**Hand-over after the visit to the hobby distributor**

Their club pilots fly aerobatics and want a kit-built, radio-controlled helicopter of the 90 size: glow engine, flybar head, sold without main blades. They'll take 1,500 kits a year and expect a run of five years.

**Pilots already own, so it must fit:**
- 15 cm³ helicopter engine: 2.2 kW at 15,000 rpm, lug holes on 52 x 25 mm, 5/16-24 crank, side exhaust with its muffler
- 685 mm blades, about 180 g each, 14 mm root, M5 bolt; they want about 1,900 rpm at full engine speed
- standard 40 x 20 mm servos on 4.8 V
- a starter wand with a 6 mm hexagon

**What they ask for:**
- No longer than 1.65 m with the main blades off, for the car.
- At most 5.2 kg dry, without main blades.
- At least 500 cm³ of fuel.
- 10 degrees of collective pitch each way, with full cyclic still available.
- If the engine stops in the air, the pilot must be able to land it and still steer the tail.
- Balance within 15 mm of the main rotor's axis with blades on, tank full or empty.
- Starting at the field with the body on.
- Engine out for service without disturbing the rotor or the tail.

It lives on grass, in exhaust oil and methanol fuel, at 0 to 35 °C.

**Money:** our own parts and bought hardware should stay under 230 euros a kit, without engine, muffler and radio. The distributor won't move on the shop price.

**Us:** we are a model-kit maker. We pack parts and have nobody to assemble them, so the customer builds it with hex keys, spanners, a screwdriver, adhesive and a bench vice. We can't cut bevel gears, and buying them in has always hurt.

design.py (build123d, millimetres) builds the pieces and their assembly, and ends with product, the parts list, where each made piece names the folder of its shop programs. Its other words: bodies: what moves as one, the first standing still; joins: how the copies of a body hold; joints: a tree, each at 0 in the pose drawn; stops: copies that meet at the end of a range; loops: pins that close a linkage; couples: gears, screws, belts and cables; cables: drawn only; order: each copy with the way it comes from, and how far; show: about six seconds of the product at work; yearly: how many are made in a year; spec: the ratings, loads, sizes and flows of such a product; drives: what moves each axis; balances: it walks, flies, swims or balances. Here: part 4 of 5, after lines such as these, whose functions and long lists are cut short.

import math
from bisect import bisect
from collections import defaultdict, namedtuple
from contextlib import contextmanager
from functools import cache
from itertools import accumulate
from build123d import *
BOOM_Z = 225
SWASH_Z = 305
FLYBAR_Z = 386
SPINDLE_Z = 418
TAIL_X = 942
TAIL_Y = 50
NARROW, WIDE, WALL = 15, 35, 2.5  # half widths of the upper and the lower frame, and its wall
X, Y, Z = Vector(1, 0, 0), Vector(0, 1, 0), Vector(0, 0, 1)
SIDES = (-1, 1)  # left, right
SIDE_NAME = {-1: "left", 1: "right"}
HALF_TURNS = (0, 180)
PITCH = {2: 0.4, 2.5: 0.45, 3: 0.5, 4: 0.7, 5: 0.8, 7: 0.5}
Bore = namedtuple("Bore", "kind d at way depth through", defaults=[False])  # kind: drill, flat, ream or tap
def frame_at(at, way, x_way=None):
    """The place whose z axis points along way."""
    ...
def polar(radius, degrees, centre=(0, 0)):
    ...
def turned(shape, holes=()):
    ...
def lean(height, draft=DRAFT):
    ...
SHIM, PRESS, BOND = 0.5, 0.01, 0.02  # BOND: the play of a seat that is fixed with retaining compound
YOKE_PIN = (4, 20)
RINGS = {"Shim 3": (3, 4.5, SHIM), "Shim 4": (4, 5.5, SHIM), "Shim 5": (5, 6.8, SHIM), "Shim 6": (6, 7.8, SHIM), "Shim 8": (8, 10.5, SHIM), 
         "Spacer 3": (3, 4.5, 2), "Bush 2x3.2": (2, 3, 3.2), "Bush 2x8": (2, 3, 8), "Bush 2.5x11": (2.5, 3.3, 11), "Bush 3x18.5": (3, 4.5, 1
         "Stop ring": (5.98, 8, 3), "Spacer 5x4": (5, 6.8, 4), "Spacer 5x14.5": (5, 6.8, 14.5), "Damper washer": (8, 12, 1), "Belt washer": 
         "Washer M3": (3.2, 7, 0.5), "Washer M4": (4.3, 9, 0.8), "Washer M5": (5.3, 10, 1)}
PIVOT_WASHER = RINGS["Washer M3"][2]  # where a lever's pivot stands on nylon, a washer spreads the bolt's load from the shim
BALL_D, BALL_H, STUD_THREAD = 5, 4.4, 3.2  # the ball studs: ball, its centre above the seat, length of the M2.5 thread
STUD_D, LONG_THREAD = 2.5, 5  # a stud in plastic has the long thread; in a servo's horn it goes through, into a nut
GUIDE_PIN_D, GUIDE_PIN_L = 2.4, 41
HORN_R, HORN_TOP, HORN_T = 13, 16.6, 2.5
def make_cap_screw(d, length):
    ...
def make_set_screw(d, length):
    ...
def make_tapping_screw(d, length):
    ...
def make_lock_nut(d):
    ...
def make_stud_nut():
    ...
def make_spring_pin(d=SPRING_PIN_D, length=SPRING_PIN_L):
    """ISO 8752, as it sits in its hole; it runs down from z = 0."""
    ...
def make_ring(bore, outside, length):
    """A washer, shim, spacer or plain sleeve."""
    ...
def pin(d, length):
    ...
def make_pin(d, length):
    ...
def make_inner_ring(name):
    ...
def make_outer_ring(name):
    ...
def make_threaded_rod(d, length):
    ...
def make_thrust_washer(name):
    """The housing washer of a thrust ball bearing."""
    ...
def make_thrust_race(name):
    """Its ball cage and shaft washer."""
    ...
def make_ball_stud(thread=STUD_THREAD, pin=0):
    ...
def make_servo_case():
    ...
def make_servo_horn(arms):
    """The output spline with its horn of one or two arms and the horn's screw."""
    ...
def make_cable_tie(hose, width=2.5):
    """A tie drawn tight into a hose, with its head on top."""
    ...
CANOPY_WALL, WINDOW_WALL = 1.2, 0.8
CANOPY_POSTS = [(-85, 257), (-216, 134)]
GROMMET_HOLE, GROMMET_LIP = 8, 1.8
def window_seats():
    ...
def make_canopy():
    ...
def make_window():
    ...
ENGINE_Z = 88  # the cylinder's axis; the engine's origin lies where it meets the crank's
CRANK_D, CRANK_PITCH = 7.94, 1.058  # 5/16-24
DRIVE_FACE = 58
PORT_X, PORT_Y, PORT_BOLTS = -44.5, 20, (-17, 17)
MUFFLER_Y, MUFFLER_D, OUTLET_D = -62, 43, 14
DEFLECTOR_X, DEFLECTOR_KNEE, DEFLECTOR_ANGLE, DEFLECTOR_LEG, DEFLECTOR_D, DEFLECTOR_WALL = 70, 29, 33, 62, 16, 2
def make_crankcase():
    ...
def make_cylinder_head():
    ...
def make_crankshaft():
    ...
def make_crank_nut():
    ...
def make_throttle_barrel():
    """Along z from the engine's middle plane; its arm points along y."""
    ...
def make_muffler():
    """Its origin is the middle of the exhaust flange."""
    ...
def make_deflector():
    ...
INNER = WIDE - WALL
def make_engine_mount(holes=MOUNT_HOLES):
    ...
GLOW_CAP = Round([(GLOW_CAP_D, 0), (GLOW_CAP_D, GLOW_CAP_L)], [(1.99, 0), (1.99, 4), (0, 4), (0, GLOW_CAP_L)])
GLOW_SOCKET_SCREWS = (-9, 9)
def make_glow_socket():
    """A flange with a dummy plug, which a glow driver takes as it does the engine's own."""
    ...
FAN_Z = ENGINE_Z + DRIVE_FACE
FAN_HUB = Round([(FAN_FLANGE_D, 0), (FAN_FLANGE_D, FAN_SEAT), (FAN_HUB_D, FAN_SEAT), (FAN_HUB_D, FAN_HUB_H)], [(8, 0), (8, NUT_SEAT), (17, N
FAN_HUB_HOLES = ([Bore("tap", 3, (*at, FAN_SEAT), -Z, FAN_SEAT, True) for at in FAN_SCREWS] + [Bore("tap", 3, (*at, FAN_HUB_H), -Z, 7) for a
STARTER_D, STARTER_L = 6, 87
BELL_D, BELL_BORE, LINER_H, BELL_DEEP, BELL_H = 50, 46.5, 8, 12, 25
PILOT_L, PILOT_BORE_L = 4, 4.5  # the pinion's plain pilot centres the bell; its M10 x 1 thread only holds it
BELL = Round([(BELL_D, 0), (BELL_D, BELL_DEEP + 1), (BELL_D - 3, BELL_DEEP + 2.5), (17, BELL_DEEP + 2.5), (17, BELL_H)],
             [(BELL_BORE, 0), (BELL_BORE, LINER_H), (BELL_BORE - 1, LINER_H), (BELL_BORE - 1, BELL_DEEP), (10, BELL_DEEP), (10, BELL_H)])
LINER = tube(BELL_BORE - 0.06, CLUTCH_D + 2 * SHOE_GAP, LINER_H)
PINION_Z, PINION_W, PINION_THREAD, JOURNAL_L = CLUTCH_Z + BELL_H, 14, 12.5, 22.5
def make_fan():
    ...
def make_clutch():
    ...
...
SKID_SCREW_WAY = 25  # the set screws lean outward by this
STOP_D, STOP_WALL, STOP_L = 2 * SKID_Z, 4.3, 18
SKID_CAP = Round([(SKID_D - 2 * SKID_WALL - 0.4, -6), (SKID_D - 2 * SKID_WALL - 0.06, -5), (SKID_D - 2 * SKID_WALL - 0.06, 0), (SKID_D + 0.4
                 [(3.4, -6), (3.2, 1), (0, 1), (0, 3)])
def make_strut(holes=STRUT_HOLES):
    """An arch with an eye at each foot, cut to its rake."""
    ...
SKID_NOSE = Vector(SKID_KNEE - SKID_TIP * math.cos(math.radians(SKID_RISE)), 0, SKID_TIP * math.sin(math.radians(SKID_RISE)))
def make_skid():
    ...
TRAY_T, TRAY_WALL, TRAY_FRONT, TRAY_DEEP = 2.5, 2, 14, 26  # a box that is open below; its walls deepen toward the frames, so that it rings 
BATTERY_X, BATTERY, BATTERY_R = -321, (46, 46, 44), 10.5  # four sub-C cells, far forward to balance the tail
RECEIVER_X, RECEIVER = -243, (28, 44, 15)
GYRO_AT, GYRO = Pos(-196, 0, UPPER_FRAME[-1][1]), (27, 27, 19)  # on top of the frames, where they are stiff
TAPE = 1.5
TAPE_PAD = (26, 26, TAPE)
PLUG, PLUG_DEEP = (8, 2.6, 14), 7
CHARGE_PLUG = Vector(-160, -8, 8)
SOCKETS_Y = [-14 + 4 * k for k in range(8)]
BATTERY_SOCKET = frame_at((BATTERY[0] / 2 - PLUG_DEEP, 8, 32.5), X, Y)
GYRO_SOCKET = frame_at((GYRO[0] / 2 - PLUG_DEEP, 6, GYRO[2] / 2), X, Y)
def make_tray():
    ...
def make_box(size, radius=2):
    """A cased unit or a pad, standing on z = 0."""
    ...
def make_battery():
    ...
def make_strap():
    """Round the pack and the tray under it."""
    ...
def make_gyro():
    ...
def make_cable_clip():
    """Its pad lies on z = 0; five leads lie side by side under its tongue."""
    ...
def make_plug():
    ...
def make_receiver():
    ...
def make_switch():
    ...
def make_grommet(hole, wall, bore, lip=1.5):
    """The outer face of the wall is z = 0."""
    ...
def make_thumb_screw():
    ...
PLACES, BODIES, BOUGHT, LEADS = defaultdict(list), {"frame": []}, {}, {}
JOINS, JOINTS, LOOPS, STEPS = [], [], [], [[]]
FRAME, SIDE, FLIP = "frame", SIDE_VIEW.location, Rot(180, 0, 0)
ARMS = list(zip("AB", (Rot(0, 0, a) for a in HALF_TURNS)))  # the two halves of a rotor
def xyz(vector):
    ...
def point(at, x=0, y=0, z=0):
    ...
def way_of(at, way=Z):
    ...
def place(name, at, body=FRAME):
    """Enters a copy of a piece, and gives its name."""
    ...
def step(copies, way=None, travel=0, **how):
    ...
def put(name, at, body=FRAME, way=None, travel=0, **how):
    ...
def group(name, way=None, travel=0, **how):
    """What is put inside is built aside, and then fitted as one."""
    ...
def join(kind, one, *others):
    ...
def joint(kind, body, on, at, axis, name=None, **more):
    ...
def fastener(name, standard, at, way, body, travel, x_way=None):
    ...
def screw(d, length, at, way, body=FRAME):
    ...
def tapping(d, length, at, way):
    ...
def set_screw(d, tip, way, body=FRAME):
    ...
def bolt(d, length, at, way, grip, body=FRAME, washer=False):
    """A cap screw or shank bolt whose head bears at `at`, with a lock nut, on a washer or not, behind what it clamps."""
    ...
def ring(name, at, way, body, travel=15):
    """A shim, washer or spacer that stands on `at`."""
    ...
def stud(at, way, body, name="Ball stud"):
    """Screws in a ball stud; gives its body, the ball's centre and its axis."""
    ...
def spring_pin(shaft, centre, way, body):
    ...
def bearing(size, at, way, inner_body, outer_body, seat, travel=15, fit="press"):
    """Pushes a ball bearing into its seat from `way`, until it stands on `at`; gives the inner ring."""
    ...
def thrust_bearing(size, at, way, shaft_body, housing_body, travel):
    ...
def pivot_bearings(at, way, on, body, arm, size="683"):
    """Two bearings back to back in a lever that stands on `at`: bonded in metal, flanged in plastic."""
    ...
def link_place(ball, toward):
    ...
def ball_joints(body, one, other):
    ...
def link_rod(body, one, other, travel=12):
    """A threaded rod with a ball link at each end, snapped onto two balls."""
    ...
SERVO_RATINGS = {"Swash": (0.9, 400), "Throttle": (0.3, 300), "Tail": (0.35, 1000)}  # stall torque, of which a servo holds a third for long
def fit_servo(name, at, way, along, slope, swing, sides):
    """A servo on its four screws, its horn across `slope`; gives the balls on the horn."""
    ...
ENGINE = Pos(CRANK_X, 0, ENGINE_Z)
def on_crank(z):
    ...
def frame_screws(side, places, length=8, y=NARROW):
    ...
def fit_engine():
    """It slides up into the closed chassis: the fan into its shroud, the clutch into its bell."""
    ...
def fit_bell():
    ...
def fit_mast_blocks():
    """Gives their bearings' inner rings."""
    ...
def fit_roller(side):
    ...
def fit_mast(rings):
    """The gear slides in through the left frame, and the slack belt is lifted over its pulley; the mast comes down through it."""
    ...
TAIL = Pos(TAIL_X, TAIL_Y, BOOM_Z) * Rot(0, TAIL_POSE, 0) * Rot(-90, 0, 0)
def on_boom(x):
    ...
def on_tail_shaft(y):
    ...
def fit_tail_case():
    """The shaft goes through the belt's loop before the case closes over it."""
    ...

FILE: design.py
def fit_tail_rotor():
    """Gives the ball that the pushrod works."""
    with group("slider", Y, 40):
        slider = put("Slider", TAIL * Pos(0, 0, SLIDER_Y - TAIL_Y), "slider")
        with group("slide ring", Y, 15):
            collar = put("Slide ring", Pos(on_tail_shaft(RING_Y)) * SIDE, "slide ring")
            rings = [bearing("MF117", on_tail_shaft(RING_Y), Y * side, "slider", "slide ring", collar) for side in SIDES]
            _, ball, _ = stud(on_tail_shaft(RING_Y) - Z * RING_DROP, -Z, "slide ring", "Long stud")
        join("press", slider, *rings)
        put("Pitch plate", TAIL * Pos(0, 0, -PLATE_DROP), "slider", Y, 10)
    joint("slide", "slider", "tail rotor", on_tail_shaft(RING_Y), Y, "tail pitch")
    joint("hinge", "slide ring", "slider", on_tail_shaft(RING_Y), Y)
    pivot = Vector(TAIL_X - TAIL_LEVER_ARM, RING_Y, TAIL_LEVER_Z)
    ring("Washer M3", pivot + Z * (LEVER_T / 2 + SHIM + PIVOT_WASHER), -Z, FRAME)
    ring("Shim 3", pivot + Z * (LEVER_T / 2 + SHIM), -Z, FRAME)
    with group("tail lever", -Z, 15):
        pivot_bearings(pivot - Z * LEVER_T / 2, Z, FRAME, "tail lever", put("Tail lever", Pos(pivot), "tail lever"), "F683")
        end = stud(pivot - Y * RING_Y - Z * LONG_THREAD / 2, -Z, "tail lever", "Long stud")
    bolt(3, 16, pivot - Z * LEVER_T / 2, -Z, LEVER_T + SHIM + PIVOT_WASHER + LUG_H)
    LOOPS.append({"type": "slot", "between": ["tail lever", "slide ring"], "at": xyz(ball), "along": xyz(Z), "axis": xyz(X)})
    put("Tail hub", TAIL * frame_at((0, 0, 0), X, Y), "tail rotor", Y, 15)
    spring_pin("Tail shaft-1", TAIL.position, way_of(TAIL, Y), "tail rotor")
    for arm, half in ARMS:
        blade = TAIL * half * frame_at((0, 0, 0), X, Y)
        out, body = way_of(blade), f"tail blade {arm}"
        with group(body, out, 20):
            grip = put("Tail grip", blade, body)
            inner = bearing("MR126", point(blade, z=TAIL_ROOT + TAIL_BEARING_W), -out, "tail rotor", body, grip)
            _, ball, _ = stud(point(blade, TAIL_BALL_C, 0, TAIL_LUG), -out, body, "Long stud")
        thrust_bearing("F6-12M", point(blade, z=TAIL_WEB), out, "tail rotor", body, 40)
        ring("Shim 6", point(blade, z=TAIL_STACK - TAIL_BEARING_W - SHIM), out, "tail rotor", 35)
        join("press", "Tail hub-1", inner, bearing("MR126", point(blade, z=TAIL_STACK - TAIL_BEARING_W), out, "tail rotor", body, grip, 35))
        ring("Thick washer", point(blade, z=TAIL_JOURNAL), out, "tail rotor", 30)
        screw(3, 8, point(blade, z=TAIL_JOURNAL + RINGS["Thick washer"][2]), out, "tail rotor")
        put("Tail blade", TAIL * half * Pos(TAIL_BOLT, 0, 0), body, out, 20)
        ring("Bush 3x18.5", point(blade, 0, -RINGS["Bush 3x18.5"][2] / 2, TAIL_BOLT), Y, body, 22)
        for side in SIDES:
            ring("Washer M3", point(blade, 0, side * TAIL_BOLT_SEAT, TAIL_BOLT), Y * side, body, 5)
        bolt(3, 25, point(blade, 0, TAIL_BOLT_SEAT + 0.5, TAIL_BOLT), Y, 2 * TAIL_BOLT_SEAT + 1, body)
        link = f"tail link {arm}"
        put("Tail link", frame_at(ball, out, -Y), link, -out, 3)
        ring("Bush 2x3.2", ball - Y * PLATE_DROP - out * (EYE_T / 2 + 0.1), out, "slider", 6)
        screw(2, 8, ball - Y * PLATE_DROP + out * (EYE_T / 2 + 0.1), out, "slider")
        joint("hinge", body, "tail rotor", TAIL.position, out)
        joint("hinge", link, "slider", ball - Y * PLATE_DROP, out)
        LOOPS.append({"type": "ball", "between": [link, body], "at": xyz(ball)})
    return end


def fit_tail_servo(end):
    """The pushrod, from the tail forward, and the servo on its plate."""
    x, z = TAIL_SERVO_AT
    start, body = ("tail horn", Vector(x, 0, PUSHROD_Z), -Y), "pushrod"
    put("Ball link", link_place(end, start[1]), body, -Z, 8)
    put("Rod 16", frame_at(end[1] - X * (LINK_L - 7.5), -X), body, -X, 10)
    put("Pushrod", frame_at(start[1] + X * (LINK_L + 1), X), body, -X, PUSHROD_L - 50)
    put("Rod 16", frame_at(start[1] + X * (LINK_L - 7.5), X), body, -X, 10)
    put("Ball link", link_place(start, end[1]), body, -X, 10)
    with group("tail servo", Y, 30):
        put("Servo plate", Pos(0, PLATE_Y, 0) * SIDE)
        fit_servo("tail", (x, PLATE_Y, z), -Y, -X, X, TAIL_SWING, [1])
    for at in SERVO_CLAMPS_X:
        tapping(2.9, 9.5, (at, PLATE_Y + PLATE_T, PLATE_SCREW_Z), Y)
    ball_joints(body, start, end)


def fit_boom():
    with group("boom", -Y, 90):
        boom = put("Boom", on_boom(BOOM_FRONT))
        for name, x in sorted([("Rod guide", x) for x in GUIDES_X] + [("Servo clamp", x) for x in SERVO_CLAMPS_X] + [("Brace clamp", BRACE_CLAMP_X)], key=lambda fitting: -fitting[1]):
            join("glue" if name == "Rod guide" else "clamp", boom, put(name, on_boom(x), FRAME, -X, x - BOOM_FRONT + 15))
        for x in SERVO_CLAMPS_X:
            bolt(3, 14, (x, -CLAMP_EARS / 2, BOOM_Z + CLAMP_BOLT_UP), -Y, CLAMP_EARS)
        put("Horizontal fin", Pos(BRACE_CLAMP_X, 0, BOOM_Z + FIN_SEAT), FRAME, Z, 30)
        for y in FIN_SCREWS_Y:
            tapping(2.9, 9.5, (BRACE_CLAMP_X, y, BOOM_Z + FIN_SEAT + STABILISER_T), Z)
        put("Belt", Pos(0, 0, BOOM_Z), in_place="threaded")  # its loop is folded flat and drawn through the open boom
        fit_tail_case()
        fit_tail_servo(fit_tail_rotor())


def fit_braces():
    for side in SIDES:
        foot, head = (Vector(p.X, side * p.Y, p.Z) for p in (BRACE_FOOT, BRACE_HEAD))
        along = (head - foot).normalized()
        with group(f"{SIDE_NAME[side]} brace", Y * side, 20):
            brace = put("Brace", frame_at(foot + along * BRACE_SOCKET, along))
            for at, inward in ((foot, along), (head, -along)):
                join("glue", brace, put("Brace end", link_place((FRAME, at, Y * math.copysign(1, inward.Y)), at + inward), FRAME, -inward, 20))
        tapping(2.9, 13, foot + Y * side * BRACE_EYE_T / 2, Y * side)
    seat = BRACE_LUG_Y + BRACE_EYE_T
    bolt(3, 30, (BRACE_CLAMP_X, -seat, BRACE_HEAD.Z), -Y, 2 * seat)


def fit_frame(side, way=None):
    """A side frame with the bearing, the rubber mounts and the half of the shroud that it carries; gives the bearing's inner ring."""
    out = Y * side
    with group(f"{SIDE_NAME[side]} frame", way, 60):
        frame = put(f"Frame {SIDE_NAME[side]}", SIDE)
        for x, z in TANK_MOUNTS:
            join("press", frame, put("Tank mount", frame_at((x, side * INNER, z), out), FRAME, -out, 10))
        put(f"Shroud {SIDE_NAME[side]}", on_crank(FAN_Z) * SIDE, FRAME, -out, 50)
        for places, length in ((FAN_SHROUD_SCREWS, 9.5), (LOWER_SCREWS, 6.5)):
            for x, z in places:
                tapping(2.9, length, (x, side * WIDE, z), out)
        return bearing("685", (ELEVATOR_AT[0], side * NARROW, ELEVATOR_AT[1]), -out, "elevator shaft", FRAME, frame)


def fit_chassis():
    """Each block is set in its nest in the right frame and screwed at once; the left frame closes over them. Gear, mast and engine go in afterwards."""
    rings = [fit_frame(1)]
    for x, z in CROSS_MEMBERS:
        put("Cross member", frame_at((x, -INNER, z), Y), FRAME, -Y, 40)
        frame_screws(1, [(x, z)], 10, WIDE)
    mast_rings = fit_mast_blocks()
    fit_bell()
    frame_screws(1, PINION_BLOCK_SCREWS)
    with group("roller bracket", -Y, 60):
        put("Roller bracket", Pos(ROLLER_X, 0, BRACKET_TOP))
        fit_roller(1)
    frame_screws(1, ROLLER_BRACKET_SCREWS)
    with group("tank", -Y, 70):
        tank = put("Tank", SIDE)
        join("rests", put("Pickup", frame_at(PICKUP_AT, X), path=[[0, 0, NECK_Z - PICKUP_AT.Z], [NECK_END - PICKUP_AT.X - 30, 0, 0]]), tank)
        join("press", tank, put("Tank stopper", STOPPER_AT, FRAME, -X, 20))
    join("press", tank, *(f"Tank mount-{k}" for k in range(1, 2 * len(TANK_MOUNTS) + 1)))
    fit_boom()
    fit_roller(-1)
    rings.append(fit_frame(-1, -Y))
    frame_screws(-1, UPPER_SCREWS)
    frame_screws(-1, CROSS_MEMBERS, 10, WIDE)
    for x, z in FRAME_BOLTS:
        bolt(3, 35, (x, -NARROW, z), -Y, 2 * NARROW)
    for side in SIDES:
        join("clamp", f"Frame {SIDE_NAME[side]}-1", "Boom-1")
    fit_mast(mast_rings)
    fit_engine()
    return rings


def fit_landing_gear():
    with group("landing gear", -Z, 30):
        for x in STRUTS_X:
            put("Strut", Pos(x, 0, 0), FRAME, Z, 60)
        for side in SIDES:
            at, nose = Pos(0, side * SKID_Y, SKID_Z), (SKID_NOSE - X * SKID_KNEE).normalized()
            front, rear = STRUTS_X[0] - STRUT_RAKE - STRUT_W / 2 - 0.5, STRUTS_X[1] - STRUT_RAKE + STRUT_W / 2 + 0.5
            with group(f"{SIDE_NAME[side]} skid", -X, 290):
                skid = put("Skid", at)
                join("press", skid, put("Skid stop", frame_at(point(at, front), -X), FRAME, X, 305))
            join("press", skid, put("Skid stop", frame_at(point(at, rear), X), FRAME, X, 55))
            for end, out in ((SKID_NOSE, nose), (X * SKID_END, X)):
                join("glue", skid, put("Skid cap", frame_at(point(at, *end), out), FRAME, out, 10))
            for x in STRUTS_X:
                out = Vector(0, *polar(1, 90 - side * SKID_SCREW_WAY))
                set_screw(3, point(at, x - STRUT_RAKE) + out * SKID_D / 2, out)
    for x in STRUTS_X:
        for side in SIDES:
            top, under = FLOOR_Z + lean(WIDE) + FOOT_T - lean(STRUT_BOLT_Y - WIDE), STRUT_TOP - STRUT_T
            screw(3, 20, (x, side * STRUT_BOLT_Y, top), Z)
            ring("Washer M3", (x, side * STRUT_BOLT_Y, under), -Z, FRAME, 10)
            fastener("Lock nut M3", "ISO10511 M3", (x, side * STRUT_BOLT_Y, under - RINGS["Washer M3"][2]), -Z, FRAME, 10)


def slope_of(servo):
    x, z = polar(1, servo.slope)
    return Vector(x, 0, z)

def fit_controls(rings):
    """Servos, bellcranks and the elevator shaft; gives the two balls under the swashplate."""
    balls, levers = {}, {}
    for side in SIDES:
        name, out = SIDE_NAME[side], Y * side
        body, pivot = f"{name} bellcrank", Vector(BELLCRANK_AT[0], side * CRANK_Y, CRANK_Z)
        ring("Washer M3", pivot - out * (LEVER_T / 2 + SHIM + PIVOT_WASHER), out, FRAME)
        ring("Shim 3", pivot - out * (LEVER_T / 2 + SHIM), out, FRAME)
        with group(body, out, 15):
            pivot_bearings(pivot - out * LEVER_T / 2, out, FRAME, body, put("Bellcrank", Pos(pivot) * SIDE, body), "F683")
            balls[name], *levers[name] = [stud(pivot + Vector(x, side * LONG_THREAD / 2, z), out, body, "Long stud") for x, z in BELLCRANK_BALLS]
        bolt(3, 25, pivot + out * LEVER_T / 2, out, CRANK_Y + LEVER_T / 2 - BETWEEN, washer=True)
    body, on_shaft = "elevator shaft", lambda y: Vector(ELEVATOR_AT[0], y, CRANK_Z)
    for name, y in (("Shim 5", ELEVATOR_ARM_Y), ("Spacer 5x14.5", -ELEVATOR_ARM_Y - SHIM)):
        put(name, frame_at(on_shaft(y), Y), body, path=[[20, 0, 0], [0, 0, 30]])
    with group("elevator arm", path=[[20, 0, 0], [0, 0, 30]]):
        arm = Pos(on_shaft(ELEVATOR_ARM_Y)) * SIDE
        put("Elevator arm", arm, body)
        put("Elevator knuckle", frame_at((OUTER_BALL_R, 0, CRANK_Z), Y, Z), "elevator link", -Y, 10)
        put("Rod 39", Pos(OUTER_BALL_R, 0, (CRANK_Z + SWASH_Z - 39) / 2), "elevator link", Z, 12)
        put("Ball link", frame_at((OUTER_BALL_R, 0, SWASH_Z), X, -Z), "elevator link", Z, 12)
        ring("Bush 2.5x11", (OUTER_BALL_R, ELEVATOR_KNUCKLE[1] + 0.1, CRANK_Z), -Y, body)
        screw(STUD_D, 16, (OUTER_BALL_R, ELEVATOR_KNUCKLE[0] - 0.1, CRANK_Z), -Y, body)
    shaft = put("Elevator shaft", frame_at(on_shaft(-NARROW), Y, X), body, Y, 35)
    join("press", shaft, *rings)
    tee = frame_at(on_shaft(OUTER_RODS - BALL_H - CROSS_LEVER_T), Y, slope_of(SERVOS["elevator"]))
    put("Elevator lever", tee, body, Y, 10)
    for at, holes in ((arm, ELEVATOR_ARM_HOLES), (tee, ELEVATOR_LEVER_HOLES)):
        spring_pin(shaft, point(at, z=CROSS_LEVER_T / 2), -way_of(at, Vector(holes[-1].way)), body)
    levers["elevator"] = [stud(point(tee, 0, -side * HORN_R, CROSS_LEVER_T), Y, body) for side in (1, -1)]
    joint("hinge", body, FRAME, on_shaft(0), Y)
    joint("hinge", "elevator link", body, (OUTER_BALL_R, 0, CRANK_Z), Y)
    levers["throttle"] = [stud(point(PLACES["Throttle barrel"][0], 0, HORN_R, THROTTLE_ARM_Y), Y, "throttle")]
    rods = []
    for name, servo in SERVOS.items():
        x, z = servo_axis(servo)
        swing, sides = (THROTTLE_SWING, [-1]) if name == "throttle" else (SWASH_SWING, [1, -1])
        horn = fit_servo(name, (x, servo.side * (NARROW + servo.pad), z), Y * servo.side, X, slope_of(servo), swing, sides)
        rods += [(f"{name} {'push' if side > 0 else 'pull'} rod", one, other) for side, one, other in zip(sides, horn, levers[name])]
    for ends in rods:
        link_rod(*ends)
    return balls


def fit_swashplate(below):
    """Gives the balls of the inner ring, by their angle."""
    centre, radial = Vector(0, 0, SWASH_Z), lambda a: Vector(*polar(1, a))
    with group("swashplate", Z, 85):
        inner = put("Swash inner ring", Pos(centre), "swash inner")
        parts = [place("Swash ball", Pos(centre), "swash ball"), place("Swash race", Pos(centre), "swash inner")]
        step(parts, Z, 12)
        join("press", inner, parts[1])
        inside = {a: stud(centre + radial(a) * (INNER_BALL_R - BALL_H), radial(a), "swash inner") for a in (0, 90, 180, 270)}
        with group("outer ring", -Z, 20):
            outer = put("Swash outer ring", Pos(centre), "swash outer")
            join("glue", inner, bearing("6805", centre + Z * (SWASH_SEAT - 7), Z, "swash inner", "swash outer", outer, fit="glue"))
        outside = [stud(centre + radial(a) * (OUTER_BALL_R - BALL_H), radial(a), "swash outer") for a in SWASH_ARMS[1:]]
    _, rear, _ = stud(centre + X * (OUTER_BALL_R - BALL_H), X, "swash outer", "Guide stud")
    joint("slide", "swash ball", "rotor", centre, Z, "collective")
    joint("ball", "swash inner", "swash ball", centre, Z, "cyclic")
    joint("hinge", "swash outer", "swash inner", centre, Z)
    LOOPS.append({"type": "ball", "between": ["elevator link", "swash outer"], "at": xyz(rear)})
    for name, ball in zip(("right", "left"), outside):
        link_rod(f"{name} swash rod", below[name], ball, 5)
    put("Swash guide", SIDE, path=[[GUIDE_PIN_L + OUTER_BALL_R - GUIDE_X + 2.5, 0, 0], [0, 0, 18], [30, 0, 0]])
    for x, z in GUIDE_BOLTS:
        bolt(3, 35, (x, -NARROW, z), -Y, 2 * NARROW)
    return inside


def fit_washout(swash):
    """Gives the balls that drive the flybar."""
    balls = {}
    put("Washout base", Pos(0, 0, WASHOUT_Z), "washout", Z, 50)
    joint("slide", "washout", "rotor", (0, 0, WASHOUT_Z), Z)
    for (arm, half), (_, ball, _) in zip(ARMS, (swash[270], swash[90])):
        body, link, at = f"washout arm {arm}", f"washout link {arm}", half * frame_at((WASHOUT_X + SHIM, 0, WASHOUT_Z), X, Y)
        out, knuckle = way_of(at), point(half, 0, -WASHOUT_SHORT, WASHOUT_Z)
        ring("Shim 3", at.position - out * SHIM, out, "washout")
        with group(body, out, 15):
            pivot_bearings(at.position, out, "washout", body, put("Washout arm", at, body))
            balls[arm] = stud(point(at, WASHOUT_LONG), -out, body)
            put("Washout link", frame_at(ball, out.cross(knuckle - ball), out), link, -out, 10)
            ring("Bush 2x8", knuckle + out * (KNUCKLE[1] + 0.1), -out, body, 10)
            screw(2, 14, knuckle + out * (KNUCKLE[0] - 0.1), -out, body)
        screw(3, 10, point(at, z=LEVER_T), out, "washout")
        joint("hinge", link, body, knuckle, out)
        LOOPS.append({"type": "ball", "between": [link, "swash inner"], "at": xyz(ball)})
    return balls


def fit_flybar(hub):
    """Gives the balls on the seesaw and on the flybar's arms."""
    middle, seesaw, cage = Pos(0, 0, FLYBAR_Z), {}, {}
    beam = put("Seesaw", middle, "seesaw", X, 60)
    rings = []
    for arm, half in ARMS:
        out, across_it = way_of(half, X), way_of(half, Y)
        ring("Shim 3", middle.position + across_it * SEESAW_W / 2, across_it, "seesaw")
        bearing("683", middle.position + across_it * (SEESAW_W / 2 + SHIM), across_it, "seesaw", "rotor", hub, fit="glue")
        ring("Spacer 3x1.5", middle.position + across_it * (SEESAW_W / 2 + SHIM + 3), across_it, "seesaw", 5)
        screw(3, 8, middle.position + across_it * (SEESAW_W / 2 + SHIM + 4.5), across_it, "seesaw")
        seesaw[arm] = stud(point(half * middle, MIXER_BALL_X, SEESAW_W / 2), across_it, "seesaw")
        rings.append(bearing("684", point(half * middle, SEESAW_HALF - 4), out, "flybar", "seesaw", beam, fit="glue"))
    put("Flybar", frame_at(point(middle, -FLYBAR_HALF), X, Y), "flybar", X, FLYBAR_HALF + SEESAW_HALF + 5)
    for arm, half in ARMS:
        at, out, across_it = half * middle, way_of(half, X), way_of(half, Y)
        ring("Shim 4", point(at, SEESAW_HALF), out, "flybar", FLYBAR_HALF - SEESAW_HALF + 5)
        put("Flybar arm", at, "flybar", out, FLYBAR_HALF - SEESAW_HALF + 5)
        set_screw(3, point(at, CAGE_X + CAGE_L / 2, -FLAT_R), -across_it, "flybar")
        cage[arm] = stud(point(at, 0, CAGE_Y), -across_it, "flybar")
        cone = frame_at(point(at, CAGE_X + CAGE_L), out, across_it)
        put("Flybar cone", cone, "flybar", out, FLYBAR_HALF - CAGE_X)
        set_screw(3, point(cone, 0, FLYBAR_D / 2, CONE_HOLES[0].at[2]), Z, "flybar")
        with group(f"paddle {arm}", out, FLYBAR_THREAD + 5):
            join("glue", put("Paddle", at * Pos(PADDLE_X, 0, 0), "flybar"), put("Paddle cover", at * Pos(PADDLE_X, 0, 0), "flybar", -Z, 8))
    joint("hinge", "seesaw", "rotor", middle.position, Y, "teeter", range=[-TEETER, TEETER], holds_by="load")  # the air on the paddles moves it
    joint("hinge", "flybar", "seesaw", middle.position, X)
    return seesaw, cage


def fit_grips(hub):
    """Gives the inner and the outer ball of each mixing arm."""
    middle, balls = Pos(0, 0, SPINDLE_Z), {}
    yoke = put("Yoke", middle, "rotor", Z, YOKE_TOP - YOKE_LOW + 5)
    join("press", put("Yoke pin", frame_at((YOKE_PIN[1] / 2, 0, YOKE_PIN_Z), X), "rotor", X, YOKE_PIN[1] + 5), hub, yoke)
    put("Head button", middle * Pos(0, 0, YOKE_TOP), "rotor", Z, 10)
    screw(5, 16, point(middle, z=YOKE_TOP + BUTTON_SEAT), Z, "rotor")
    dampers = [ring("Damper", point(middle, 0, side * (YOKE_HALF - DAMPER_L)), Y * side, "rotor") for side in SIDES]
    join("press", yoke, *dampers)
    join("press", put("Spindle", frame_at(middle.position, Y), "rotor", Y, 85), *dampers)
    for arm, half in ARMS:
        at, body, mixer = half * frame_at((0, -GRIP_Y, SPINDLE_Z), -Y, X), f"grip {arm}", f"mixer {arm}"
        out, flank_way = way_of(at), way_of(at, X)
        ring("Damper washer", point(at, z=YOKE_HALF - GRIP_Y), out, "rotor", 35)
        ring("Shim 8", point(at, z=-SHIM), out, "rotor", 35)
        with group(body, out, 55):
            grip = put("Blade grip", at, body)
            bearing("688", point(at, z=5), -out, "rotor", body, grip)
            pitch_arm = half * frame_at((GRIP_FLAT, MIXER_Y, SPINDLE_Z), X, Y)
            put("Pitch arm", pitch_arm, body, flank_way, 10)
            for x in PITCH_ARM_STATIONS:
                screw(3, 10, point(pitch_arm, x, 0, PITCH_ARM_T), flank_way, body)
        thrust_bearing("F8-16M", point(at, z=GRIP_WEB), out, "rotor", body, 60)
        ring("Shim 8", point(at, z=GRIP_WEB + 5), out, "rotor", 55)
        bearing("688", point(at, z=GRIP_STACK - 5), out, "rotor", body, grip, 55)
        ring("Washer M5", point(at, z=GRIP_STACK), out, "rotor", 50)
        screw(5, 12, point(at, z=GRIP_STACK + 1), out, "rotor")
        bolt(BLADE_BOLT_D, 32, point(at, 0, GRIP_FLAT, BLADE_BOLT), Z, 2 * GRIP_FLAT, body)
        lever_at = pitch_arm * Pos(0, 0, PITCH_ARM_T + SHIM)
        ring("Shim 3", point(pitch_arm, z=PITCH_ARM_T), flank_way, body)
        with group(mixer, flank_way, 15):
            pivot_bearings(lever_at.position, flank_way, body, mixer, put("Mixing arm", lever_at, mixer))
            balls[arm] = [stud(point(lever_at, x, 0, LEVER_T), flank_way, mixer) for x, _, _ in MIXER_EYES[1:]]
        screw(3, 12, point(lever_at, z=LEVER_T), flank_way, body)
        joint("hinge", body, "rotor", at.position, -out, f"pitch {arm}")
    return balls


def fit_head(swash, washout):
    with group("head", Z, 50):
        hub = put("Centre hub", Pos(0, 0, HUB_Z), "rotor")
        for side in SIDES:
            join("press", hub, fastener("Pin 2x28", "ISO2338 2x28", (0, side * PHASE_PIN_Y, HUB_Z + 7), -Z, "rotor", 10))
        seesaw, cage = fit_flybar(hub)
        mixers = fit_grips(hub)
    bolt(CROSS_BOLT_D, 26, (HUB_FOOT_D / 2, 0, HUB_BOLT_Z), X, HUB_FOOT_D, "rotor")
    for (arm, _), angle in zip(ARMS, HALF_TURNS):
        link_rod(f"flybar rod {arm}", washout[arm], cage[arm], 6)
        link_rod(f"seesaw rod {arm}", seesaw[arm], mixers[arm][0], 6)
        link_rod(f"pitch rod {arm}", swash[angle], mixers[arm][1], 6)


def fit_muffler():
    put("Muffler", ENGINE * Pos(PORT_X, -PORT_Y, 0), FRAME, -Y, 40)
    for z in PORT_BOLTS:
        screw(3, 50, point(ENGINE, PORT_X, PORT_Y + 3, z), Y)
    deflector = put("Deflector", Pos(DEFLECTOR_X, MUFFLER_Y, ENGINE_Z) * SIDE, FRAME, X, 20)
    join("press", deflector, "Muffler-1")
    for x in (3.5, 8.5):
        join("tie", deflector, put("Cable tie", frame_at((DEFLECTOR_X + x, MUFFLER_Y, ENGINE_Z), X, Y), in_place="tied"))


def socket(k, z=0):
    return Vector(RECEIVER_X + 6, SOCKETS_Y[k], TRAY_Z + TAPE + RECEIVER[2] - PLUG_DEEP + z)


GLOW_SOCKET = frame_at((GLOW_SOCKET_AT[0], WIDE, GLOW_SOCKET_AT[1]), Y, Z)


def fit_radio():
    tray = put("Radio tray", Pos(0, 0, TRAY_Z), FRAME, -Z, 10)
    for at in TRAY_SCREWS:
        tapping(2.9, 9.5, (*at, TRAY_Z - TRAY_T), -Z)
    frames = [f"Frame {SIDE_NAME[side]}-1" for side in SIDES]
    for name, at, seats in (("Battery", Pos(BATTERY_X, 0, TRAY_Z), [tray]), ("Receiver", Pos(RECEIVER_X, 0, TRAY_Z), [tray]), ("Gyro", GYRO_AT, frames)):
        join("glue", put("Foam tape", at, FRAME, Z, 15), *seats, put(name, at * Pos(0, 0, TAPE), FRAME, Z, 15))
    for k in range(len(SOCKETS_Y)):
        join("press", "Receiver-1", put("Plug", Pos(socket(k)), FRAME, Z, 10))
    for name, plug, at in (("Battery", "Battery plug", BATTERY_SOCKET), ("Gyro", "Plug", GYRO_SOCKET)):
        join("press", f"{name}-1", put(plug, PLACES[name][0] * at, FRAME, X, 10))
        LEADS[name] = point(PLACES[name][0] * at, z=PLUG[2])
    join("tie", put("Strap", Pos(BATTERY_X, 0, TRAY_Z), in_place="tied"), "Battery-1", tray)
    put("Plug", Pos(CHARGE_PLUG), FRAME, -X, 30)  # it hangs on the charging lead
    join("snap", "Frame right-1", put("Cable grommet", frame_at((CABLE_HOLE[0], WIDE, CABLE_HOLE[1]), Y), FRAME, Y, 10))
    join("glue", "Frame right-1", *(put("Cable clip", frame_at((x, WIDE, z), Y, -X), FRAME, Y, 4) for x, z in CLIPS))
    switch = frame_at((SWITCH_AT[0], WIDE, SWITCH_AT[1]), Y, X)
    put("Switch", switch, FRAME, Y, 15)
    for x in SWITCH_SCREWS:
        tapping(2.2, 6.5, point(switch, x, 0, 1.5), Y)
    put("Glow socket", GLOW_SOCKET, FRAME, Y, 15)
    for x in GLOW_SOCKET_SCREWS:
        tapping(2.2, 6.5, point(GLOW_SOCKET, x, 0, 1.5), Y)


def fit_canopy():
    seats = []
    for x, z in CANOPY_POSTS:
        foot = post_foot((x, z))
        fastener("Threaded rod M3x45", "ROD M3x45", (x, 22.5, z), Y, FRAME, 45)
        for side in SIDES:
            put("Canopy post", frame_at((x, side * foot, z), Y * side), FRAME, Y * side, 12)
            seats.append(frame_at((x, side * (foot + POST_L + GROMMET_LIP + CANOPY_WALL), z), Y * side))
    with group("canopy", -X, 420):  # its flanks are sprung apart over the posts' spigots
        canopy = put("Canopy", Pos())
        put("Window", Pos(), FRAME, Vector(-0.6, 0, 0.8), 120)
        for at, normal in window_seats():
            tapping(2.2, 4.5, at + normal * (WINDOW_WALL + 0.05), normal)
        for at in seats:
            join("snap", canopy, put("Grommet", at, FRAME, way_of(at), 8))
    for at in seats:
        put("Thumb screw", at * Pos(0, 0, GROMMET_LIP), FRAME, way_of(at), 15)


elevator_bearings = fit_chassis()
fit_landing_gear()
fit_braces()
swash_balls = fit_swashplate(fit_controls(elevator_bearings))
fit_head(swash_balls, fit_washout(swash_balls))
fit_muffler()
fit_radio()
fit_canopy()


def copies(name, piece):
    return [at * piece for at in PLACES[name]]


if __name__ == "__main__":
    assembly = Compound(children=[
        *copies("Canopy", make_canopy()),  # Canopy
        *copies("Window", make_window()),  # Window
        *copies("Frame left", make_frame(-1)),  # Frame left
        *copies("Frame right", make_frame(1)),  # Frame right
        *copies("Cross member", turned(*CROSS_MEMBER)),  # Cross member
        *copies("Canopy post", turned(*CANOPY_POST)),  # Canopy post
        *copies("Radio tray", make_tray()),  # Radio tray
        *copies("Tank", make_tank()),  # Tank
        *copies("Tank mount", turned(TANK_MOUNT)),  # Tank mount
        *copies("Strut", make_strut()),  # Strut
        *copies("Skid", make_skid()),  # Skid
        *copies("Skid stop", make_tube(STOP_D, STOP_WALL, STOP_L)),  # Skid stop
        *copies("Skid cap", turned(SKID_CAP)),  # Skid cap
        *copies("Engine mount", make_engine_mount()),  # Engine mount
        *copies("Fan hub", turned(FAN_HUB, FAN_HUB_HOLES)),  # Fan hub
        *copies("Fan", make_fan()),  # Fan
        *copies("Shroud left", make_shroud(-1)),  # Shroud left
        *copies("Shroud right", make_shroud(1)),  # Shroud right
        *copies("Cylinder cowl", make_cowl()),  # Cylinder cowl
        *copies("Clutch", make_clutch()),  # Clutch
        *copies("Clutch bell", turned(BELL)),  # Clutch bell
        *copies("Clutch liner", turned(LINER)),  # Clutch liner
        *copies("Pinion", make_pinion()),  # Pinion
        *copies("Pinion block", make_block(PINION_BLOCK_H, PINION_BLOCK_SEATS + PINION_BLOCK_HOLES)),  # Pinion block
        *copies("Starter shaft", turned(pin(STARTER_D, STARTER_L), STARTER_HOLES)),  # Starter shaft
        *copies("Starter coupling", make_starter_coupling()),  # Starter coupling
        *copies("Deflector", make_deflector()),  # Deflector
        *copies("Mast", turned(MAST, MAST_HOLES)),  # Mast
        *copies("Mast block", make_block(BLOCK_H, MAST_BLOCK_SEATS + MAST_BLOCK_HOLES)),  # Mast block
        *copies("Mast collar", turned(COLLAR, COLLAR_HOLES)),  # Mast collar
        *copies("Sleeve", turned(SLEEVE, SLEEVE_HOLES)),  # Sleeve
        *copies("Gear hub", turned(GEAR_HUB, GEAR_HUB_HOLES)),  # Gear hub
        *copies("Main gear", make_main_gear()),  # Main gear
        *copies("Drive pulley", make_drive_pulley()),  # Drive pulley
        *copies("Roller bracket", make_roller_bracket()),  # Roller bracket
        *copies("Belt roller", turned(ROLLER)),  # Belt roller
        *copies("Bellcrank", make_bellcrank()),  # Bellcrank
        *copies("Elevator shaft", turned(pin(CROSS_SHAFT_D, CROSS_SHAFT_L), CROSS_SHAFT_HOLES)),  # Elevator shaft
        *copies("Elevator arm", make_lever(ELEVATOR_ARM_EYES, CROSS_LEVER_T, ELEVATOR_ARM_HOLES)),  # Elevator arm
        *copies("Elevator lever", make_lever(ELEVATOR_LEVER_EYES, CROSS_LEVER_T, ELEVATOR_LEVER_HOLES)),  # Elevator lever
        *copies("Swash guide", make_swash_guide()),  # Swash guide
        *copies("Ball link", make_ball_link()),  # Ball link
        *copies("Rod 16", make_wire(ROD_D, 16)),  # Rod 16
        *copies("Rod 39", make_wire(ROD_D, 39)),  # Rod 39
        *copies("Rod 60", make_wire(ROD_D, 60)),  # Rod 60
        *copies("Rod 75", make_wire(ROD_D, 75)),  # Rod 75
        *copies("Rod 100", make_wire(ROD_D, 100)),  # Rod 100
        *copies("Rod 120", make_wire(ROD_D, 120)),  # Rod 120
        *copies("Rod 185", make_wire(ROD_D, 185)),  # Rod 185
        *copies("Swash inner ring", turned(SWASH_INNER, SWASH_INNER_HOLES)),  # Swash inner ring
        *copies("Swash outer ring", make_swash_outer()),  # Swash outer ring
        *copies("Washout base", make_washout_base()),  # Washout base
        *copies("Washout arm", make_lever(WASHOUT_ARM_EYES, LEVER_T, WASHOUT_ARM_HOLES)),  # Washout arm
        *copies("Washout link", make_washout_link()),  # Washout link
        *copies("Elevator knuckle", make_elevator_knuckle()),  # Elevator knuckle
        *copies("Centre hub", make_centre_hub()),  # Centre hub
        *copies("Seesaw", make_seesaw()),  # Seesaw
        *copies("Flybar", make_flybar()),  # Flybar
        *copies("Flybar arm", make_flybar_arm()),  # Flybar arm
        *copies("Flybar cone", turned(CONE, CONE_HOLES)),  # Flybar cone
        *copies("Paddle", make_paddle()),  # Paddle
        *copies("Paddle cover", make_paddle_cover()),  # Paddle cover
        *copies("Yoke", make_yoke()),  # Yoke
        *copies("Head button", turned(BUTTON)),  # Head button
        *copies("Damper", turned(DAMPER)),  # Damper
        *copies("Spindle", turned(SPINDLE, SPINDLE_HOLES)),  # Spindle
        *copies("Blade grip", make_grip()),  # Blade grip
        *copies("Pitch arm", make_lever(PITCH_ARM_EYES, PITCH_ARM_T, PITCH_ARM_HOLES)),  # Pitch arm
        *copies("Mixing arm", make_lever(MIXER_EYES, LEVER_T, MIXER_HOLES)),  # Mixing arm
        *copies("Boom", make_boom()),  # Boom
        *copies("Brace", make_tube(BRACE_D, BRACE_WALL, BRACE_L)),  # Brace
        *copies("Brace end", make_brace_end()),  # Brace end
        *copies("Brace clamp", make_brace_clamp()),  # Brace clamp
        *copies("Rod guide", make_rod_guide()),  # Rod guide
        *copies("Servo clamp", make_servo_clamp()),  # Servo clamp
        *copies("Servo plate", make_servo_plate()),  # Servo plate
        *copies("Pushrod", make_pushrod()),  # Pushrod
        *copies("Horizontal fin", make_horizontal_fin()),  # Horizontal fin
        *copies("Vertical fin", make_vertical_fin()),  # Vertical fin
        *copies("Tail case left", make_tail_case(-1)),  # Tail case left
        *copies("Tail case right", make_tail_case(1)),  # Tail case right
        *copies("Tail shaft", turned(TAIL_SHAFT, TAIL_SHAFT_HOLES)),  # Tail shaft
        *copies("Tail pulley", make_tail_pulley()),  # Tail pulley
        *copies("Slider", turned(SLIDER)),  # Slider
        *copies("Slide ring", make_slide_ring()),  # Slide ring
        *copies("Pitch plate", make_pitch_plate()),  # Pitch plate
        *copies("Tail link", make_tail_link()),  # Tail link
        *copies("Tail lever", make_tail_lever()),  # Tail lever
        *copies("Tail hub", turned(TAIL_HUB, TAIL_HUB_HOLES)),  # Tail hub
        *copies("Tail grip", make_tail_grip()),  # Tail grip
        *copies("Tail blade", make_tail_blade()),  # Tail blade
        *copies("Crankcase", make_crankcase()),  # Crankcase
        *copies("Cylinder head", make_cylinder_head()),  # Cylinder head
        *copies("Crankshaft", make_crankshaft()),  # Crankshaft
        *copies("Crank nut", make_crank_nut()),  # Crank nut
        *copies("Throttle barrel", make_throttle_barrel()),  # Throttle barrel
        *copies("Muffler", make_muffler()),  # Muffler
        *copies("Glow socket", make_glow_socket()),  # Glow socket
        *copies("Glow cap", turned(GLOW_CAP)),  # Glow cap
        *copies("Tank stopper", make_tank_stopper()),  # Tank stopper
        *copies("Pickup", turned(PICKUP)),  # Pickup
        *copies("Belt", make_belt()),  # Belt
        *copies("Swash servo", make_servo_case()),  # Swash servo
        *copies("Swash horn", make_servo_horn(2)),  # Swash horn
        *copies("Throttle servo", make_servo_case()),  # Throttle servo
        *copies("Throttle horn", make_servo_horn(1)),  # Throttle horn
        *copies("Tail servo", make_servo_case()),  # Tail servo
        *copies("Tail horn", make_servo_horn(1)),  # Tail horn
        *copies("Strap", make_strap()),  # Strap
        *copies("Cable clip", make_cable_clip()),  # Cable clip
        *copies("Battery", make_battery()),  # Battery
        *copies("Receiver", make_receiver()),  # Receiver
        *copies("Gyro", make_gyro()),  # Gyro
        *copies("Foam tape", make_box(TAPE_PAD)),  # Foam tape
        *copies("Plug", make_plug()),  # Plug
        *copies("Battery plug", make_plug()),  # Battery plug

        *copies("Switch", make_switch()),  # Switch
        *copies("Grommet", make_grommet(GROMMET_HOLE, CANOPY_WALL, POST_SPIGOT_D)),  # Grommet
        *copies("Cable grommet", make_grommet(CABLE_HOLE_D, WALL, 5, lip=0.7)),  # Cable grommet
        *copies("Thumb screw", make_thumb_screw()),  # Thumb screw
        *copies("Cable tie", make_cable_tie(OUTLET_D + 2 * DEFLECTOR_WALL)),  # Cable tie
        *copies("Ball stud", make_ball_stud()),  # Ball stud
        *copies("Long stud", make_ball_stud(LONG_THREAD)),  # Long stud
        *copies("Guide stud", make_ball_stud(pin=GUIDE_PIN_L)),  # Guide stud
        *copies("Spring pin", make_spring_pin()),  # Spring pin
        *copies("Yoke pin", make_spring_pin(*YOKE_PIN)),  # Yoke pin
        *copies("Swash ball", make_swash_ball()),  # Swash ball
        *copies("Swash race", make_swash_race()),  # Swash race
        *copies("Freewheel", make_ring(SLEEVE_D + 0.03, FREEWHEEL_D, FREEWHEEL_L)),  # Freewheel
        *copies("Starter one-way bearing", make_ring(STARTER_D + 0.03, 10, 12)),  # Starter one-way bearing
        *copies("Thrust F6-12M washer", make_thrust_washer("F6-12M")),  # Thrust F6-12M washer
        *copies("Thrust F6-12M race", make_thrust_race("F6-12M")),  # Thrust F6-12M race
        *copies("Thrust F8-16M washer", make_thrust_washer("F8-16M")),  # Thrust F8-16M washer
        *copies("Thrust F8-16M race", make_thrust_race("F8-16M")),  # Thrust F8-16M race
        *copies("Bearing 683 inner", make_inner_ring("683")),  # Bearing 683 inner
        *copies("Bearing 683 outer", make_outer_ring("683")),  # Bearing 683 outer
        *copies("Bearing 684 inner", make_inner_ring("684")),  # Bearing 684 inner
        *copies("Bearing 684 outer", make_outer_ring("684")),  # Bearing 684 outer
        *copies("Bearing 685 inner", make_inner_ring("685")),  # Bearing 685 inner
        *copies("Bearing 685 outer", make_outer_ring("685")),  # Bearing 685 outer
        *copies("Bearing 686 inner", make_inner_ring("686")),  # Bearing 686 inner
        *copies("Bearing 686 outer", make_outer_ring("686")),  # Bearing 686 outer
        *copies("Bearing 688 inner", make_inner_ring("688")),  # Bearing 688 inner
        *copies("Bearing 688 outer", make_outer_ring("688")),  # Bearing 688 outer
        *copies("Bearing 6800 inner", make_inner_ring("6800")),  # Bearing 6800 inner
        *copies("Bearing 6800 outer", make_outer_ring("6800")),  # Bearing 6800 outer
        *copies("Bearing 6805 inner", make_inner_ring("6805")),  # Bearing 6805 inner
        *copies("Bearing 6805 outer", make_outer_ring("6805")),  # Bearing 6805 outer
        *copies("Bearing F683 inner", make_inner_ring("F683")),  # Bearing F683 inner
        *copies("Bearing F683 outer", make_outer_ring("F683")),  # Bearing F683 outer
        *copies("Bearing MR126 inner", make_inner_ring("MR126")),  # Bearing MR126 inner
        *copies("Bearing MR126 outer", make_outer_ring("MR126")),  # Bearing MR126 outer
        *copies("Bearing MF117 inner", make_inner_ring("MF117")),  # Bearing MF117 inner
        *copies("Bearing MF117 outer", make_outer_ring("MF117")),  # Bearing MF117 outer
        *copies("Bearing 6900 inner", make_inner_ring("6900")),  # Bearing 6900 inner
        *copies("Bearing 6900 outer", make_outer_ring("6900")),  # Bearing 6900 outer
        *copies("Shim 3", make_ring(*RINGS["Shim 3"])),  # Shim 3
        *copies("Shim 4", make_ring(*RINGS["Shim 4"])),  # Shim 4
        *copies("Shim 5", make_ring(*RINGS["Shim 5"])),  # Shim 5
        *copies("Shim 6", make_ring(*RINGS["Shim 6"])),  # Shim 6
        *copies("Shim 8", make_ring(*RINGS["Shim 8"])),  # Shim 8
        *copies("Shim 16", make_ring(*RINGS["Shim 16"])),  # Shim 16
        *copies("Spacer 3", make_ring(*RINGS["Spacer 3"])),  # Spacer 3
        *copies("Bush 2x3.2", make_ring(*RINGS["Bush 2x3.2"])),  # Bush 2x3.2
        *copies("Bush 2x8", make_ring(*RINGS["Bush 2x8"])),  # Bush 2x8
        *copies("Bush 2.5x11", make_ring(*RINGS["Bush 2.5x11"])),  # Bush 2.5x11
        *copies("Bush 3x18.5", make_ring(*RINGS["Bush 3x18.5"])),  # Bush 3x18.5
        *copies("Spacer 3x1.5", make_ring(*RINGS["Spacer 3x1.5"])),  # Spacer 3x1.5
        *copies("Stop ring", make_ring(*RINGS["Stop ring"])),  # Stop ring
        *copies("Spacer 5x4", make_ring(*RINGS["Spacer 5x4"])),  # Spacer 5x4
        *copies("Spacer 5x14.5", make_ring(*RINGS["Spacer 5x14.5"])),  # Spacer 5x14.5
        *copies("Damper washer", make_ring(*RINGS["Damper washer"])),  # Damper washer
        *copies("Belt washer", make_ring(*RINGS["Belt washer"])),  # Belt washer
        *copies("Thick washer", make_ring(*RINGS["Thick washer"])),  # Thick washer
        *copies("Washer M3", make_ring(*RINGS["Washer M3"])),  # Washer M3
        *copies("Washer M4", make_ring(*RINGS["Washer M4"])),  # Washer M4
        *copies("Washer M5", make_ring(*RINGS["Washer M5"])),  # Washer M5
        *copies("Cap screw M2x8", make_cap_screw(2, 8)),  # Cap screw M2x8
        *copies("Cap screw M2x14", make_cap_screw(2, 14)),  # Cap screw M2x14
        *copies("Cap screw M2.5x16", make_cap_screw(2.5, 16)),  # Cap screw M2.5x16
        *copies("Cap screw M3x6", make_cap_screw(3, 6)),  # Cap screw M3x6
        *copies("Cap screw M3x8", make_cap_screw(3, 8)),  # Cap screw M3x8
        *copies("Cap screw M3x10", make_cap_screw(3, 10)),  # Cap screw M3x10
        *copies("Cap screw M3x12", make_cap_screw(3, 12)),  # Cap screw M3x12
        *copies("Cap screw M3x14", make_cap_screw(3, 14)),  # Cap screw M3x14
        *copies("Cap screw M3x16", make_cap_screw(3, 16)),  # Cap screw M3x16
        *copies("Cap screw M3x20", make_cap_screw(3, 20)),  # Cap screw M3x20
        *copies("Cap screw M3x25", make_cap_screw(3, 25)),  # Cap screw M3x25
        *copies("Cap screw M3x30", make_cap_screw(3, 30)),  # Cap screw M3x30
        *copies("Cap screw M3x35", make_cap_screw(3, 35)),  # Cap screw M3x35
        *copies("Cap screw M3x40", make_cap_screw(3, 40)),  # Cap screw M3x40
        *copies("Cap screw M3x50", make_cap_screw(3, 50)),  # Cap screw M3x50
        *copies("Cap screw M4x12", make_cap_screw(4, 12)),  # Cap screw M4x12
        *copies("Cap screw M4x16", make_cap_screw(4, 16)),  # Cap screw M4x16
        *copies("Cap screw M5x12", make_cap_screw(5, 12)),  # Cap screw M5x12
        *copies("Cap screw M5x16", make_cap_screw(5, 16)),  # Cap screw M5x16
        *copies("Shank bolt M4x26", make_cap_screw(4, 26)),  # Shank bolt M4x26
        *copies("Shank bolt M4x30", make_cap_screw(4, 30)),  # Shank bolt M4x30
        *copies("Shank bolt M5x32", make_cap_screw(5, 32)),  # Shank bolt M5x32
        *copies("Nut M2.5", make_stud_nut()),  # Nut M2.5
        *copies("Lock nut M3", make_lock_nut(3)),  # Lock nut M3
        *copies("Lock nut M4", make_lock_nut(4)),  # Lock nut M4
        *copies("Lock nut M5", make_lock_nut(5)),  # Lock nut M5
        *copies("Pin 2x28", make_pin(2, 28)),  # Pin 2x28
        *copies("Set screw M3x4", make_set_screw(3, 4)),  # Set screw M3x4
        *copies("Set screw M4x4", make_set_screw(4, 4)),  # Set screw M4x4
        *copies("Tapping screw 2.2x4.5", make_tapping_screw(2.2, 4.5)),  # Tapping screw 2.2x4.5
        *copies("Tapping screw 2.2x6.5", make_tapping_screw(2.2, 6.5)),  # Tapping screw 2.2x6.5
        *copies("Tapping screw 2.9x6.5", make_tapping_screw(2.9, 6.5)),  # Tapping screw 2.9x6.5
        *copies("Tapping screw 2.9x9.5", make_tapping_screw(2.9, 9.5)),  # Tapping screw 2.9x9.5
        *copies("Tapping screw 2.9x13", make_tapping_screw(2.9, 13)),  # Tapping screw 2.9x13
        *copies("Threaded rod M3x45", make_threaded_rod(3, 45)),  # Threaded rod M3x45
    ])

# ---------------------------------------------------------------- The product
ALLOY, STRONG = "aluminium 6061-T6", "aluminium 7075-T6"
STEEL, TOUGH, HARD, STAINLESS, SPRING = "steel C45", "alloy steel 42CrMo4", "bearing steel 100Cr6", "stainless steel 304", "stainless spring steel 301"
FILLED, NYLON, ACETAL, RUBBER, SILICONE = "PA6-GF30", "PA6", "acetal (POM)", "rubber NBR", "silicone"
WHITE, BLACK, SMOKED, BLACK_RUBBER = "white plastic", "black plastic", "#2a2622 clear", "black rubber"
BRIGHT, BLUE, DARK, GROUND, DARK_STEEL = "aluminium", "#17488f anodised aluminium", "#1b2436 anodised aluminium", "steel", "blackened steel"
MADE = {
    ("HDPE", WHITE): ["Canopy", "Tank"],
    ("PC", SMOKED): ["Window"],
    (FILLED, BLACK): ["Frame left", "Frame right", "Radio tray", "Fan", "Shroud left", "Shroud right", "Bellcrank", "Swash guide", "Paddle", "Brace end",
        "Brace clamp", "Servo clamp", "Servo plate", "Tail case left", "Tail case right", "Slide ring", "Pitch plate", "Tail lever", "Tail grip", "Cylinder cowl", "Paddle cover"],
    (ALLOY, BRIGHT): ["Cross member", "Canopy post", "Skid", "Engine mount", "Fan hub", "Clutch bell", "Pinion block", "Mast block", "Mast collar", "Gear hub",
        "Roller bracket", "Belt roller", "Swash inner ring", "Seesaw", "Boom", "Brace", "Pushrod"],
    (RUBBER, BLACK_RUBBER): ["Tank mount", "Damper"],
    (SILICONE, "#e6b81c rubber"): ["Skid stop"],
    (NYLON, BLACK): ["Skid cap", "Ball link", "Washout link", "Elevator knuckle", "Rod guide", "Tail link"],
    (TOUGH, DARK_STEEL): ["Clutch"],
    ("phenolic laminate", "brown plastic"): ["Clutch liner"],
    ("case-hardening steel 16MnCr5", DARK_STEEL): ["Pinion"],
    (HARD, GROUND): ["Starter shaft", "Sleeve"],
    (STEEL, DARK_STEEL): ["Starter coupling", "Tail hub"],
    (SILICONE, "#1f6fd0 rubber"): ["Deflector"],
    (TOUGH, GROUND): ["Mast", "Spindle", "Tail shaft"],
    (ACETAL, WHITE): ["Main gear", "Drive pulley", "Tail pulley"],
    (STAINLESS, GROUND): ["Elevator shaft", "Rod 16", "Rod 39", "Rod 60", "Rod 75", "Rod 100", "Rod 120", "Rod 185"],
    (SPRING, GROUND): ["Flybar"],
    (ALLOY, BLUE): ["Elevator arm", "Elevator lever", "Swash outer ring", "Washout base", "Washout arm", "Flybar arm", "Flybar cone", "Blade grip", "Pitch arm",
        "Mixing arm"],
    (STRONG, BRIGHT): ["Centre hub"],
    (STRONG, BLUE): ["Yoke"],
    (ALLOY, DARK): ["Head button"],
    (NYLON, WHITE): ["Horizontal fin", "Vertical fin", "Strut"],
    ("brass C360", "brass"): ["Slider"],
    (FILLED, "#1f5fc0 plastic"): ["Tail blade"],
}


def thread(male, d, z0, z1, pitch=None, at=(0, 0)):
    return {"male": male, "d": d, "pitch": pitch or PITCH[d], "from": [*at, z0], "to": [*at, z1]}


def tapped(holes):
    return [{"male": False, "d": h.d, "pitch": PITCH[h.d], "from": xyz(h.at), "to": xyz(Vector(h.at) + Vector(h.way) * h.depth)} for h in holes]


def unit(name, finish, grams=None, **more):
    return {"bought": name, "finish": finish, **({"grams": grams} if grams else {}), **more}


def rod_thread(length):
    return min(ROD_THREAD, length / 2)


PIECES = {name: {"folder": name.lower().replace(" ", "_"), "material": material, "finish": finish} for (material, finish), names in MADE.items() for name in names}
for name in ("Canopy", "Window", "Ball link", "Washout link", "Tail link"):  # of a link only the eye gives, as it snaps over its ball
    PIECES[name]["flexible"] = True
PIECES["Pinion"]["threads"] = [thread(True, 10, -PINION_THREAD, -PILOT_L - 2, 1)]
PIECES["Clutch bell"]["threads"] = [thread(False, 10, BELL_DEEP, BELL_H - PILOT_BORE_L, 1)]
PIECES["Slider"]["threads"] = [thread(True, SLIDER_D, SLIDER_L - SLIDER_THREAD, SLIDER_L)]
PIECES["Flybar"]["threads"] = [thread(True, FLYBAR_D, z, z + FLYBAR_THREAD) for z in (0, 2 * FLYBAR_HALF - FLYBAR_THREAD)]
for name, holes in (("Ball link", LINK_HOLES), ("Elevator knuckle", LINK_HOLES), ("Paddle", PADDLE_HOLES), ("Pitch plate", PITCH_PLATE_HOLES), ("Pushrod", PUSHROD_HOLES)):
    PIECES[name]["threads"] = tapped(holes)
for length in ROD_LENGTHS:
    PIECES[f"Rod {length}"]["threads"] = [thread(True, ROD_D, z, z + rod_thread(length)) for z in (0, length - rod_thread(length))]

GLOW_ENGINE = "glow motor (two-stroke engine) 15 cm3 for helicopters, 2.2 kW at 15000 rpm"
for kind, amps, grams in (("Swash", 1.5, 53), ("Throttle", 0.6, 37), ("Tail", 1.2, 55)):
    sold_as = f"RC servo 40 x 20, 4.8 V {amps} A, {SERVO_RATINGS[kind][0]} N m, {60 / SERVO_RATINGS[kind][1]:g} s for 60 degrees"
    PIECES[f"{kind} servo"] = unit(sold_as, BLACK, grams)
    PIECES[f"{kind} horn"] = unit(sold_as, WHITE, 2)
STUD_THREADS = [thread(True, STUD_D, 0, -STUD_THREAD)]
PIECES |= BOUGHT | {
    "Crankcase": unit(GLOW_ENGINE, "cast aluminium", 430),
    "Cylinder head": unit(GLOW_ENGINE, BLUE, 65),
    "Crankshaft": unit(GLOW_ENGINE, GROUND, 70, threads=[thread(True, CRANK_D, DRIVE_FACE + 4, DRIVE_FACE + 19, CRANK_PITCH)]),
    "Crank nut": unit("crank nut 5/16-24", GROUND, 4, threads=[thread(False, CRANK_D, 0, 6.5, CRANK_PITCH)]),
    "Throttle barrel": unit(GLOW_ENGINE, GROUND, 20, threads=[thread(False, STUD_D, THROTTLE_ARM_Y, THROTTLE_ARM_Y - STUD_THREAD, at=(0, HORN_R))]),
    "Muffler": unit("muffler for a 90-size helicopter engine", "polished aluminium", 200, threads=tapped(Bore("tap", 3, (0, 0, z), -Y, 7) for z in PORT_BOLTS)),
    "Glow socket": unit("remote glow socket with a flange and two leads, 1.5 V 4 A", "brass", 6),
    "Glow cap": unit("push-on glow plug cap, 1.5 V 4 A", "brass", 1),
    "Tank stopper": unit("fuel tank stopper with two nipples", BLACK_RUBBER, 5, material="silicone"),
    "Pickup": unit("fuel clunk, brass", "brass", 6),
    "Belt": unit(f"timing belt HTD 3M, {BELT_TEETH} teeth, {BELT_W} wide", BLACK_RUBBER, 28, material="rubber", flexible=True),
    "Battery": unit("NiMH receiver pack of four sub-C cells, 4.8 V 4600 mAh, with lead", "#2d7a3c plastic", 290),
    "Receiver": unit("radio receiver, 7 channels with failsafe, 4.8 V 15 mA", BLACK, 32),
    "Gyro": unit("heading-hold yaw gyro 4.8 V 80 mA", BLACK, 27),
    "Foam tape": unit("double-sided foam tape", BLACK_RUBBER, material="foam"),
    "Plug": unit("three-pole servo plug, keyed, 3 A", BLACK, 0.5),
    "Battery plug": unit("two-pole micro battery plug, keyed, 10 A", BLACK, 1),
    "Switch": unit("heavy-duty slide switch harness with twin receiver leads and a charging lead, 6 V 8 A", BLACK, 18),
    "Grommet": unit("canopy grommet for an 8 mm hole", BLACK_RUBBER, material="rubber"),
    "Cable grommet": unit("push-in rubber grommet for a 10 mm hole in a 2.5 mm wall, 5 mm bore", BLACK_RUBBER, material="rubber"),
    "Cable clip": unit("self-adhesive cable clip 10 x 11, nylon", BLACK, material="PA6"),
    "Strap": unit("hook-and-loop battery strap 12 x 250, nylon", BLACK, material="PA6", flexible=True),
    "Thumb screw": unit("canopy thumb screw M3x8", BLACK, 1, threads=[thread(True, 3, 0, -8)]),
    "Cable tie": unit("cable tie 2.5 x 100, nylon, 80 N", "#7fb6e6 plastic", material="PA6", flexible=True),
